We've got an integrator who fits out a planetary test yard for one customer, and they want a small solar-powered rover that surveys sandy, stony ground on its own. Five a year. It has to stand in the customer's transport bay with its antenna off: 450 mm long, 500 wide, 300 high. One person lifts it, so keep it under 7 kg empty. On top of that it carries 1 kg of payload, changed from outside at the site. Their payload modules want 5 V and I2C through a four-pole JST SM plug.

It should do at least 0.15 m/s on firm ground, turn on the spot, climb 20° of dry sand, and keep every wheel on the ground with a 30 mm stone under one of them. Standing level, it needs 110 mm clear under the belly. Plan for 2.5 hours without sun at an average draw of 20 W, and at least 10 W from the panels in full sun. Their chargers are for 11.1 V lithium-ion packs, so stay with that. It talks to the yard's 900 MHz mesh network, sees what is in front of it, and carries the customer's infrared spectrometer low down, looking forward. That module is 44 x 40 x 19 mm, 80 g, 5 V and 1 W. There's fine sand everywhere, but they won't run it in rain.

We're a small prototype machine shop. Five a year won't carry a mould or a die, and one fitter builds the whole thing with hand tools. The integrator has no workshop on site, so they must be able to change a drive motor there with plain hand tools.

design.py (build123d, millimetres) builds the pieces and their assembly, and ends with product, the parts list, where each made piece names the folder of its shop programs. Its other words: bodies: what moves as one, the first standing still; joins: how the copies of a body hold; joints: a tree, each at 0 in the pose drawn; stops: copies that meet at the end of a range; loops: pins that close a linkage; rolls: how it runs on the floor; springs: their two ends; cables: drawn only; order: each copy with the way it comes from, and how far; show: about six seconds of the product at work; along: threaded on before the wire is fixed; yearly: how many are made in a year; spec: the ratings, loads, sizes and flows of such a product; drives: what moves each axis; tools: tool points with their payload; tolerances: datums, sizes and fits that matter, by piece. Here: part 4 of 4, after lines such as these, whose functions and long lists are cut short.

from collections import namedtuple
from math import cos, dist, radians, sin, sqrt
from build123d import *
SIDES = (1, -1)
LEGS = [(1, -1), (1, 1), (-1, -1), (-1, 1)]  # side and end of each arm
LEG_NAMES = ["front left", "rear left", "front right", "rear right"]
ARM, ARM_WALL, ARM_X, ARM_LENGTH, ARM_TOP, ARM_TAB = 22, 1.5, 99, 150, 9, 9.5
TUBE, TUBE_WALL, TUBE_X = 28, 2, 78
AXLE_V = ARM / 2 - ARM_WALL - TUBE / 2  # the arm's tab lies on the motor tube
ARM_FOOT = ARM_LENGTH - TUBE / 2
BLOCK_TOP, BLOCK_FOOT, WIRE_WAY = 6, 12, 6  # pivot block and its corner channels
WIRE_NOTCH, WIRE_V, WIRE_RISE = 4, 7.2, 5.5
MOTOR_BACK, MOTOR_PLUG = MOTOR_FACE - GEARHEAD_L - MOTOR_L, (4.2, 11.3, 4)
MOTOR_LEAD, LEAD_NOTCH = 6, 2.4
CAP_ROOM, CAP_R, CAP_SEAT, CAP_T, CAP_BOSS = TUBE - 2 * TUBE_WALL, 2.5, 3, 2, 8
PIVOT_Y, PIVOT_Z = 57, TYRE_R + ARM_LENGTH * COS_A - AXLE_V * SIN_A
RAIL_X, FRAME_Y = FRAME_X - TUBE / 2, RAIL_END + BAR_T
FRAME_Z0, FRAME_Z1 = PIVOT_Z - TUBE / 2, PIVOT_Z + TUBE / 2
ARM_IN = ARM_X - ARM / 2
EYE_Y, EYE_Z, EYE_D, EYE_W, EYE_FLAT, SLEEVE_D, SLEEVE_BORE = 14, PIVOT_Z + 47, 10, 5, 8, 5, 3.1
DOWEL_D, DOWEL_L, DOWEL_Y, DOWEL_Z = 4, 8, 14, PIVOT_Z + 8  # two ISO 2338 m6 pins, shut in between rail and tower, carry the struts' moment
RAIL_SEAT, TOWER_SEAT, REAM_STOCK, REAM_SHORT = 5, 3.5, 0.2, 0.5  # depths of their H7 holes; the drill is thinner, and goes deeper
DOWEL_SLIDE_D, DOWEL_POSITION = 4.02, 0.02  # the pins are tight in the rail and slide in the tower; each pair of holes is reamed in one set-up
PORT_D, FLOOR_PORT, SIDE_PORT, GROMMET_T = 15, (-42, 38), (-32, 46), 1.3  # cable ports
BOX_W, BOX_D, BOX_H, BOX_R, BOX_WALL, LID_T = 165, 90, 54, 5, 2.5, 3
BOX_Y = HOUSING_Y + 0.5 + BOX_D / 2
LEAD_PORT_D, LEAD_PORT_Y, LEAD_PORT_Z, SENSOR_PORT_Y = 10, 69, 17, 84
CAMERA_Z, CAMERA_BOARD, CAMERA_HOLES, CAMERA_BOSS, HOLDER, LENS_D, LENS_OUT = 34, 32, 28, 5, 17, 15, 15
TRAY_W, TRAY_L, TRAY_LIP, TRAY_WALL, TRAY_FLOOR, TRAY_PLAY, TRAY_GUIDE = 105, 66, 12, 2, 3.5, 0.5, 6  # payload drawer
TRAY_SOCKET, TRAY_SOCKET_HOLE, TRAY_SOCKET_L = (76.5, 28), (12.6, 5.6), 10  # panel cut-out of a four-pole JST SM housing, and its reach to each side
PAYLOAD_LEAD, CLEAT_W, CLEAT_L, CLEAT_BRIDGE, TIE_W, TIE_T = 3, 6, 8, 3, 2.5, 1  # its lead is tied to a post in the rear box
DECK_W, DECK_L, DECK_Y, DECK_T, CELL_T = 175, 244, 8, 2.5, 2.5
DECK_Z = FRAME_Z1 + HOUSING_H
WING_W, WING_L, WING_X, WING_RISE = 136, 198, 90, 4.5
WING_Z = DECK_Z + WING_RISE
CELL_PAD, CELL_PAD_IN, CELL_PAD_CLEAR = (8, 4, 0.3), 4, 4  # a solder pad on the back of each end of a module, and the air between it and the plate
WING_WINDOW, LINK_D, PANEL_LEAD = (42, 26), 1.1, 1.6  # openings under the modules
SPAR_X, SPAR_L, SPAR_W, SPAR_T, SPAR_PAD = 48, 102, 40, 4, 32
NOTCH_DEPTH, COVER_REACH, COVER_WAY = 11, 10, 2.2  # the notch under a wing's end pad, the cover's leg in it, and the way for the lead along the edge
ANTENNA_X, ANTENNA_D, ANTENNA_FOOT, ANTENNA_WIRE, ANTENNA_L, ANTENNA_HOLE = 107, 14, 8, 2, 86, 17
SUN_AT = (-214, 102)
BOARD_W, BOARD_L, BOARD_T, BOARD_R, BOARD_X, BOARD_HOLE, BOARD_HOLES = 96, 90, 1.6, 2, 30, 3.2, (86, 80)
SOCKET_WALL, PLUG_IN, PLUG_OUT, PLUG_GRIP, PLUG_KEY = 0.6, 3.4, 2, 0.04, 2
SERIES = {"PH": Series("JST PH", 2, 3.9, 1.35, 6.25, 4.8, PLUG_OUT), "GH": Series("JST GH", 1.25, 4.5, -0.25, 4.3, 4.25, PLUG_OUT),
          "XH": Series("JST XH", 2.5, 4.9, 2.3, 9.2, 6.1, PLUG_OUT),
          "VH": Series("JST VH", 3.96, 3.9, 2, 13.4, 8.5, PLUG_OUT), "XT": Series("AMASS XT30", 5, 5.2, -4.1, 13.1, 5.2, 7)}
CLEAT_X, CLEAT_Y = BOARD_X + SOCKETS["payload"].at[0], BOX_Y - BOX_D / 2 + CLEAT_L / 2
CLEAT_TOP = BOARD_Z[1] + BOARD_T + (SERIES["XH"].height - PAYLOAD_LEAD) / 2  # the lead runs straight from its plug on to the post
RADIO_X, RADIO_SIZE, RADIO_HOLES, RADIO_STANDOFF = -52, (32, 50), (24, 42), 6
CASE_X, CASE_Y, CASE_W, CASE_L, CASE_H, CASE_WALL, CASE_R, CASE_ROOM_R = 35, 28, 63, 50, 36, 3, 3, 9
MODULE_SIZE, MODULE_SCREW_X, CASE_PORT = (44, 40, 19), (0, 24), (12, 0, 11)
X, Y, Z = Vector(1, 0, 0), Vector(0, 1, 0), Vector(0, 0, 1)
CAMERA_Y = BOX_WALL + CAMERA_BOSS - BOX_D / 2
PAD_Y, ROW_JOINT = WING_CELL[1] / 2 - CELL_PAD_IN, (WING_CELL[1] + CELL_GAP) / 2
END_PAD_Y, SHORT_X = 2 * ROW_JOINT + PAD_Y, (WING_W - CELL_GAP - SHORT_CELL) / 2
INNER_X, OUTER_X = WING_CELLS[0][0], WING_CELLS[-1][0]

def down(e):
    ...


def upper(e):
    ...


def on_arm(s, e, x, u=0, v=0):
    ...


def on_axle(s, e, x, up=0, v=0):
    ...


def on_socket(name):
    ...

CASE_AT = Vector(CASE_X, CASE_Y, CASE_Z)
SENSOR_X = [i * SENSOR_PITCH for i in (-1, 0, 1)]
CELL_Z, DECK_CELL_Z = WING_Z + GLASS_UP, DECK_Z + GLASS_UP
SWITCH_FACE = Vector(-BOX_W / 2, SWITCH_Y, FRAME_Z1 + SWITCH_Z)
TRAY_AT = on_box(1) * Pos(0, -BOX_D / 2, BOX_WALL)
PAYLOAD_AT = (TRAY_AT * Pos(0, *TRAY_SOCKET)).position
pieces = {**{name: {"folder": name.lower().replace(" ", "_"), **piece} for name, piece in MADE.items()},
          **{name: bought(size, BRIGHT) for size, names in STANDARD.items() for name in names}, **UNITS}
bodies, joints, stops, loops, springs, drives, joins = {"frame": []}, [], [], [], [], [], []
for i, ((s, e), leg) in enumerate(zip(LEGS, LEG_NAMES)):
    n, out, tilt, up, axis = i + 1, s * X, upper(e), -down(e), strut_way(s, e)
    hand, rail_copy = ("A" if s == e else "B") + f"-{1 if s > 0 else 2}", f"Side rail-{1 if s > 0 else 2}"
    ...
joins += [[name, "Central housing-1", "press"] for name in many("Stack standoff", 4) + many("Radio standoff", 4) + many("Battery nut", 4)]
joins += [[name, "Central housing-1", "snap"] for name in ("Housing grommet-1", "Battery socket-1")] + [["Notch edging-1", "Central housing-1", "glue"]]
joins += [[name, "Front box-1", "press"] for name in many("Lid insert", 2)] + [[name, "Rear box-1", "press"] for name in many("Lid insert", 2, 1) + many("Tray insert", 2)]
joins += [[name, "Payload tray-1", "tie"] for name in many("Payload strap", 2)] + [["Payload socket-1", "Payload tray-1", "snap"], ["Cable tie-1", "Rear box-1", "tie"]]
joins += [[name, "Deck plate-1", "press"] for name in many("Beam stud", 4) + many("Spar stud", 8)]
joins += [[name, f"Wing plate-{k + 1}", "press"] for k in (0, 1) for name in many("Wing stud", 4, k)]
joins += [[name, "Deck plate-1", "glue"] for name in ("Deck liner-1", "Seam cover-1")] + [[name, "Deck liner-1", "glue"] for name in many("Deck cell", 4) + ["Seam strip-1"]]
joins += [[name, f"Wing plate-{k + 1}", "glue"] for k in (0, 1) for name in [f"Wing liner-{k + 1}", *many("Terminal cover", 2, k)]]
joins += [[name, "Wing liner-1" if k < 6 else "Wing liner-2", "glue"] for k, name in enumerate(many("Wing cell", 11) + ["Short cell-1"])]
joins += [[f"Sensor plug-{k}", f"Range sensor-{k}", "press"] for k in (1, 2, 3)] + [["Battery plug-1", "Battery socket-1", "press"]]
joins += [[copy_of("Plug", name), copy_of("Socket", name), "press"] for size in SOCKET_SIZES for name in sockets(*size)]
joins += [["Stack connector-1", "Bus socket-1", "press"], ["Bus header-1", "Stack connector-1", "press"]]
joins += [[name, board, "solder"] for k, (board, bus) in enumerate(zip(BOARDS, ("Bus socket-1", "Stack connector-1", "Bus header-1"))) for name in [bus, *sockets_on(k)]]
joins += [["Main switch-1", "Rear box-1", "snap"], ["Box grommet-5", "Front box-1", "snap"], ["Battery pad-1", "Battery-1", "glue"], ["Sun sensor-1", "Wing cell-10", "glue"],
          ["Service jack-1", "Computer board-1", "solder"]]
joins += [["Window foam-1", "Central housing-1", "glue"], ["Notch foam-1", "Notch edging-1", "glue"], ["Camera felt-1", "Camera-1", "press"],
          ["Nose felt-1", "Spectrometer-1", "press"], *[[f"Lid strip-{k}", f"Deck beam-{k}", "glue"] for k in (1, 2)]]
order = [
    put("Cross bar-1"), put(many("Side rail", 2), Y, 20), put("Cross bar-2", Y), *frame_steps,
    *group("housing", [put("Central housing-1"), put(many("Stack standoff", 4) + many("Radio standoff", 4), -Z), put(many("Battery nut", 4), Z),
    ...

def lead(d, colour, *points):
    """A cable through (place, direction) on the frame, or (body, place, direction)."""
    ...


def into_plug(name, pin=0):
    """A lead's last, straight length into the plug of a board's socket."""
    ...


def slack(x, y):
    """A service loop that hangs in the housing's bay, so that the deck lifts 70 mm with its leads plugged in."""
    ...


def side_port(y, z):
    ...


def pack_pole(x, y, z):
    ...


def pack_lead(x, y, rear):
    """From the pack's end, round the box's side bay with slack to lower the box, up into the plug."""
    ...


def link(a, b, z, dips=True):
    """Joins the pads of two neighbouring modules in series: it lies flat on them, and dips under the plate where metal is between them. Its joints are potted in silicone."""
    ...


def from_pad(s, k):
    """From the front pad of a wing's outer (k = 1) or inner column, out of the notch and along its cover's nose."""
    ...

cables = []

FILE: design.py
for (s, e), leg in zip(LEGS, LEG_NAMES):
    arm, out, up = f"{leg} arm", s * X, -down(e)
    for k, colour, name in ((1, "#c2213f", f"{leg} phases"), (-1, "#1f6b5c", f"{leg} Hall")):
        port_z, plug_x = FRAME_Z1 + LEAD_PORT_Z - k, on_socket(name).position.X
        cables.append(lead(
            2, colour, (arm, on_axle(s, e, MOTOR_BACK - PLUG_OUT, 0, k * 3), -out), (arm, on_axle(s, e, TUBE_X + CAP_SEAT, MOTOR_LEAD + 0.5, k * MOTOR_LEAD), up * 0.4 - out),
            (arm, on_arm(s, e, TUBE_X - 5.5, ARM_FOOT + 1, AXLE_V / 2 + k * 6.4), up + upper(e) * 0.4), (arm, on_arm(s, e, TUBE_X + 1, ARM_FOOT - WIRE_RISE + 1, k * WIRE_V), out),
            (arm, on_arm(s, e, ARM_IN - 1, ARM_FOOT - WIRE_RISE + 0.5, k * WIRE_V), out), (arm, on_arm(s, e, ARM_IN + 3.4, ARM_FOOT - 12, k * 7.6), up),
            (arm, on_arm(s, e, ARM_IN + 3.3, BLOCK_FOOT + 2, k * 7.6), up), (arm, on_arm(s, e, ARM_IN + 3.3, -ARM_TOP, k * 7.6), up),
            ((s * (90.3 + k), e * (45 + 5 * k), 208 - 2 * k), Z), ((s * (91 + k), e * 59, 218 - 2.5 * k), e * Y),
            ((s * (BOX_W / 2 + 1), e * LEAD_PORT_Y, port_z), -out), ((s * (BOX_W / 2 - 8), e * LEAD_PORT_Y, port_z), -out),
            ((plug_x + s * 11, e * LEAD_PORT_Y, port_z + 3), -out), *into_plug(name)))

for i, x in enumerate(SENSOR_X):
    for j, colour in zip((-1, 0, 1), ("#d9b326", "#1a1a1a", "#c8321e")):
        cables.append(lead(
            1, colour, ((x + 2 * j, -FRAME_Y - 3.5, PIVOT_Z - 17), -Z), ((0.8 * x + 12 + 2 * j, -103, 154 + 1.5 * j), (0.5 - 0.02 * x, 1, 0)),
            ((0.4 * x + 10 + 2 * j, -90, 172), (-0.02 * x - 0.2, 0.3, 1)), *[((1.25 * (i - 1), 1.25 * j - SENSOR_PORT_Y, FRAME_Z1 + d), Z) for d in (-3, 6)],
            ((on_socket(f"range {i + 1}").position.X + 2 * j, -70, 231), (0.2 * i, 1, 0.7)), *into_plug(f"range {i + 1}", SERIES["GH"].pitch * j)))
LEAD_Y = DECK_Y - WING_L / 2 - COVER_WAY / 2
for k, colour, bow in ((1, "#c2213f", [((164, LEAD_Y - 3, 265), (-1, 0, 0)), ((143, LEAD_Y + 2, 257), (-1, 0.6, -0.5))]),
                       (-1, "#1a1a1a", [((155, LEAD_Y, 259), -Z), ((148, LEAD_Y + 7, 251), (-1, 1, -0.3))])):
    cables += [
        lead(PANEL_LEAD, colour, *from_pad(1, k), *bow, ((104 - k, -34, 245), (-0.8, 1, 0)), *into_plug("left wing", -k)),
        lead(PANEL_LEAD, colour, *from_pad(-1, k), ((-161 - 4 * k, LEAD_Y - 1, 257), (0.1, 0, -1)), ((-145, LEAD_Y + 6, 246 + k), (1, 0.4, 0)),
             ((-108, -62 + k, 253 + k), (1, 1, 0)), *side_port(k * 1.2 - 2, 2), *slack(-57, k - 34), *into_plug("right wing", -k)),
        lead(PANEL_LEAD, colour, ((-38, DECK_Y + k * 22, DECK_CELL_Z), -Z), ((-52, 2 + k * 12, 250), (-1, -0.6 * k, 0)), *slack(-60, k - 4), *into_plug("deck", -k)),
        lead(2, colour, *pack_lead(1.5, 1.5 * k, 0)),
        lead(2, colour, (pack_pole(1.5, 1.5 * k, 9.5), Z), ((-38, -8 + 2 * k, 228), (-0.2, 1, 0.8)), *into_plug("battery", k * SERIES["XT"].pitch / 2)),
        lead(1, "#d8d8d8", *pack_lead(-1.5, 1.5 * k, 8)),
        lead(1, "#d8d8d8", (pack_pole(-1.5, 1.5 * k, 9.5), Z), ((-39, -16 + k, 234), (0.1, 1, 0.9)), *into_plug("thermistor", k * SERIES["GH"].pitch / 2)),
        lead(2, "#c2213f", (SWITCH_FACE + (17, 3.5 * k, 0), X), ((-58, 108, 228 + 1.2 * k), -Y), ((-55, 57, 231 + 1.2 * k), (0.2, -1, 0)), ((-42, 34 + k, 243), (0.6, -0.8, 0.7)),
             *into_plug("switch", -2 * k))]
for s in SIDES:
    pad = lambda x, y: (s * (WING_X + x), DECK_Y + y)
    cables += [link(pad(middle, e * PAD_Y), pad(x, e * (2 * ROW_JOINT - PAD_Y)), CELL_Z - CELL_PAD[2], dips=False)
               for middle, x in ((INNER_X if s > 0 else SHORT_X, INNER_X), (OUTER_X, OUTER_X)) for e in SIDES]
    cables.append(link(pad(INNER_X, END_PAD_Y), pad(OUTER_X, END_PAD_Y), CELL_Z - CELL_PAD[2]))
cables += [link((-22, y), (22, y), DECK_CELL_Z) for y in (-28, 33)] + [link((38, -14), (38, 30), DECK_CELL_Z)]
cables += [
    # the payload's lead folds behind the tray; from its tie it lets the drawer come out 100 mm, which brings the socket clear of the hatch
    lead(PAYLOAD_LEAD, "#1a1a1a", (PAYLOAD_AT + X * TRAY_SOCKET_L, X), (PAYLOAD_AT + (62, 0, -4), X), (PAYLOAD_AT + (73, 2, 7), Z), (PAYLOAD_AT + (62, 4, 18), -X),
         (PAYLOAD_AT + (CLEAT_X + 12, 4, 12), -X), ((CLEAT_X, CLEAT_Y + TIE_W / 2, CLEAT_TOP + PAYLOAD_LEAD / 2), -Y), *into_plug("payload")),
    lead(2, "#1a1a1a", ((0, CAMERA_Y - BOX_Y + BOARD_T + 6, FRAME_Z1 + CAMERA_Z - 8), Y), ((30, -92, 228), (0.6, 1, 0.2)), *into_plug("camera")),
    lead(2, "#1a1a1a", (CASE_AT + (CASE_PORT[0], CASE_L, CASE_PORT[1]), Y), ((44, 91, 166), Z), ((22, 80, 188), (-1, -0.6, 0.1)), ((-26, 62, 186), (-1, -0.5, -0.2)),
         ((-41, 51, 184), (0, -1, 0)), *[((*FLOOR_PORT, FRAME_Z1 + d), Z) for d in (-2, 5)], ((-38, 27, 226), (0.3, -0.4, 1)), *into_plug("instrument")),
    lead(1.6, "#1a1a1a", ((RADIO_X + 8, -10, FRAME_Z1 + RADIO_STANDOFF + BOARD_T + 7), Z), *into_plug("radio")),
    lead(1.8, "#b08a5a", ((-ANTENNA_X, DECK_Y, DECK_Z - SPAR_T - 8), -Z), ((-ANTENNA_X, -2, 239), -Y), ((-101, -22, 240), (0.5, -1, 0)), *side_port(2, -1.5),
         *slack(-60, -27), ((RADIO_X - 2, -18, FRAME_Z1 + 44), (-0.3, 1, 0)), ((RADIO_X - 6, -10, FRAME_Z1 + RADIO_STANDOFF + BOARD_T + 7), -Z)),
    lead(1.1, "#1a1a1a", ((SUN_AT[0], SUN_AT[1] + 2.5, CELL_Z + CELL_T + 1), Y), ((SUN_AT[0], SUN_AT[1] + 9, CELL_Z), -Z), ((SUN_AT[0], SUN_AT[1] + 3, WING_Z - 1.2), -Y),
         ((-200, 0, WING_Z - 1), (0.3, -1, 0)), ((-150, -30, 258), (1, 0, -0.2)), *side_port(2, 2), *slack(-56, -21), *into_plug("sun"))]

product = {
    "name": "Solar-powered planetary micro-rover robot",
    "yearly": 5,
    "pieces": pieces, "bodies": bodies, "joins": joins, "joints": joints, "stops": stops, "loops": loops, "springs": springs, "drives": drives,
    "rolls": {"along": [0, -1, 0], "wheels": [[f"{leg} wheel", f"Tyre-{i + 1}"] for i, leg in enumerate(LEG_NAMES)]},
    "tools": [{"on": "Payload tray-1", "at": (TRAY_AT * Pos(0, TRAY_L / 2, TRAY_FLOOR)).position, "payload_kg": 1}],
    "tolerances": {name: {"general": "ISO 2768-mK", "features": [{"at": [x, e * DOWEL_Y, DOWEL_Z - z], "size": "H7", "position": DOWEL_POSITION} for e in SIDES]}
                   for name, x, z in (("Side rail", (TUBE - RAIL_SEAT) / 2, PIVOT_Z), ("Strut tower", TOWER_SEAT / 2, EYE_Z))},
    "cables": cables, "order": order,
    "show": [{"move": {"roll": 300}, "seconds": 2},
             {"move": {"roll": 380, "front left arm": 16, "rear right arm": 9}, "seconds": 1},
             {"move": {"roll": 460, "front left arm": 0, "rear right arm": 0, "rear left arm": 16, "front right arm": 9}, "seconds": 1},
             {"move": {"roll": 540, "rear left arm": 0, "front right arm": 0}, "seconds": 1},
             {"move": {"roll": 300}, "seconds": 1.5}],
    "spec": {"grams": 6000, "volts": 11.1, "watts": 20, "run_hours": 2.5},
}
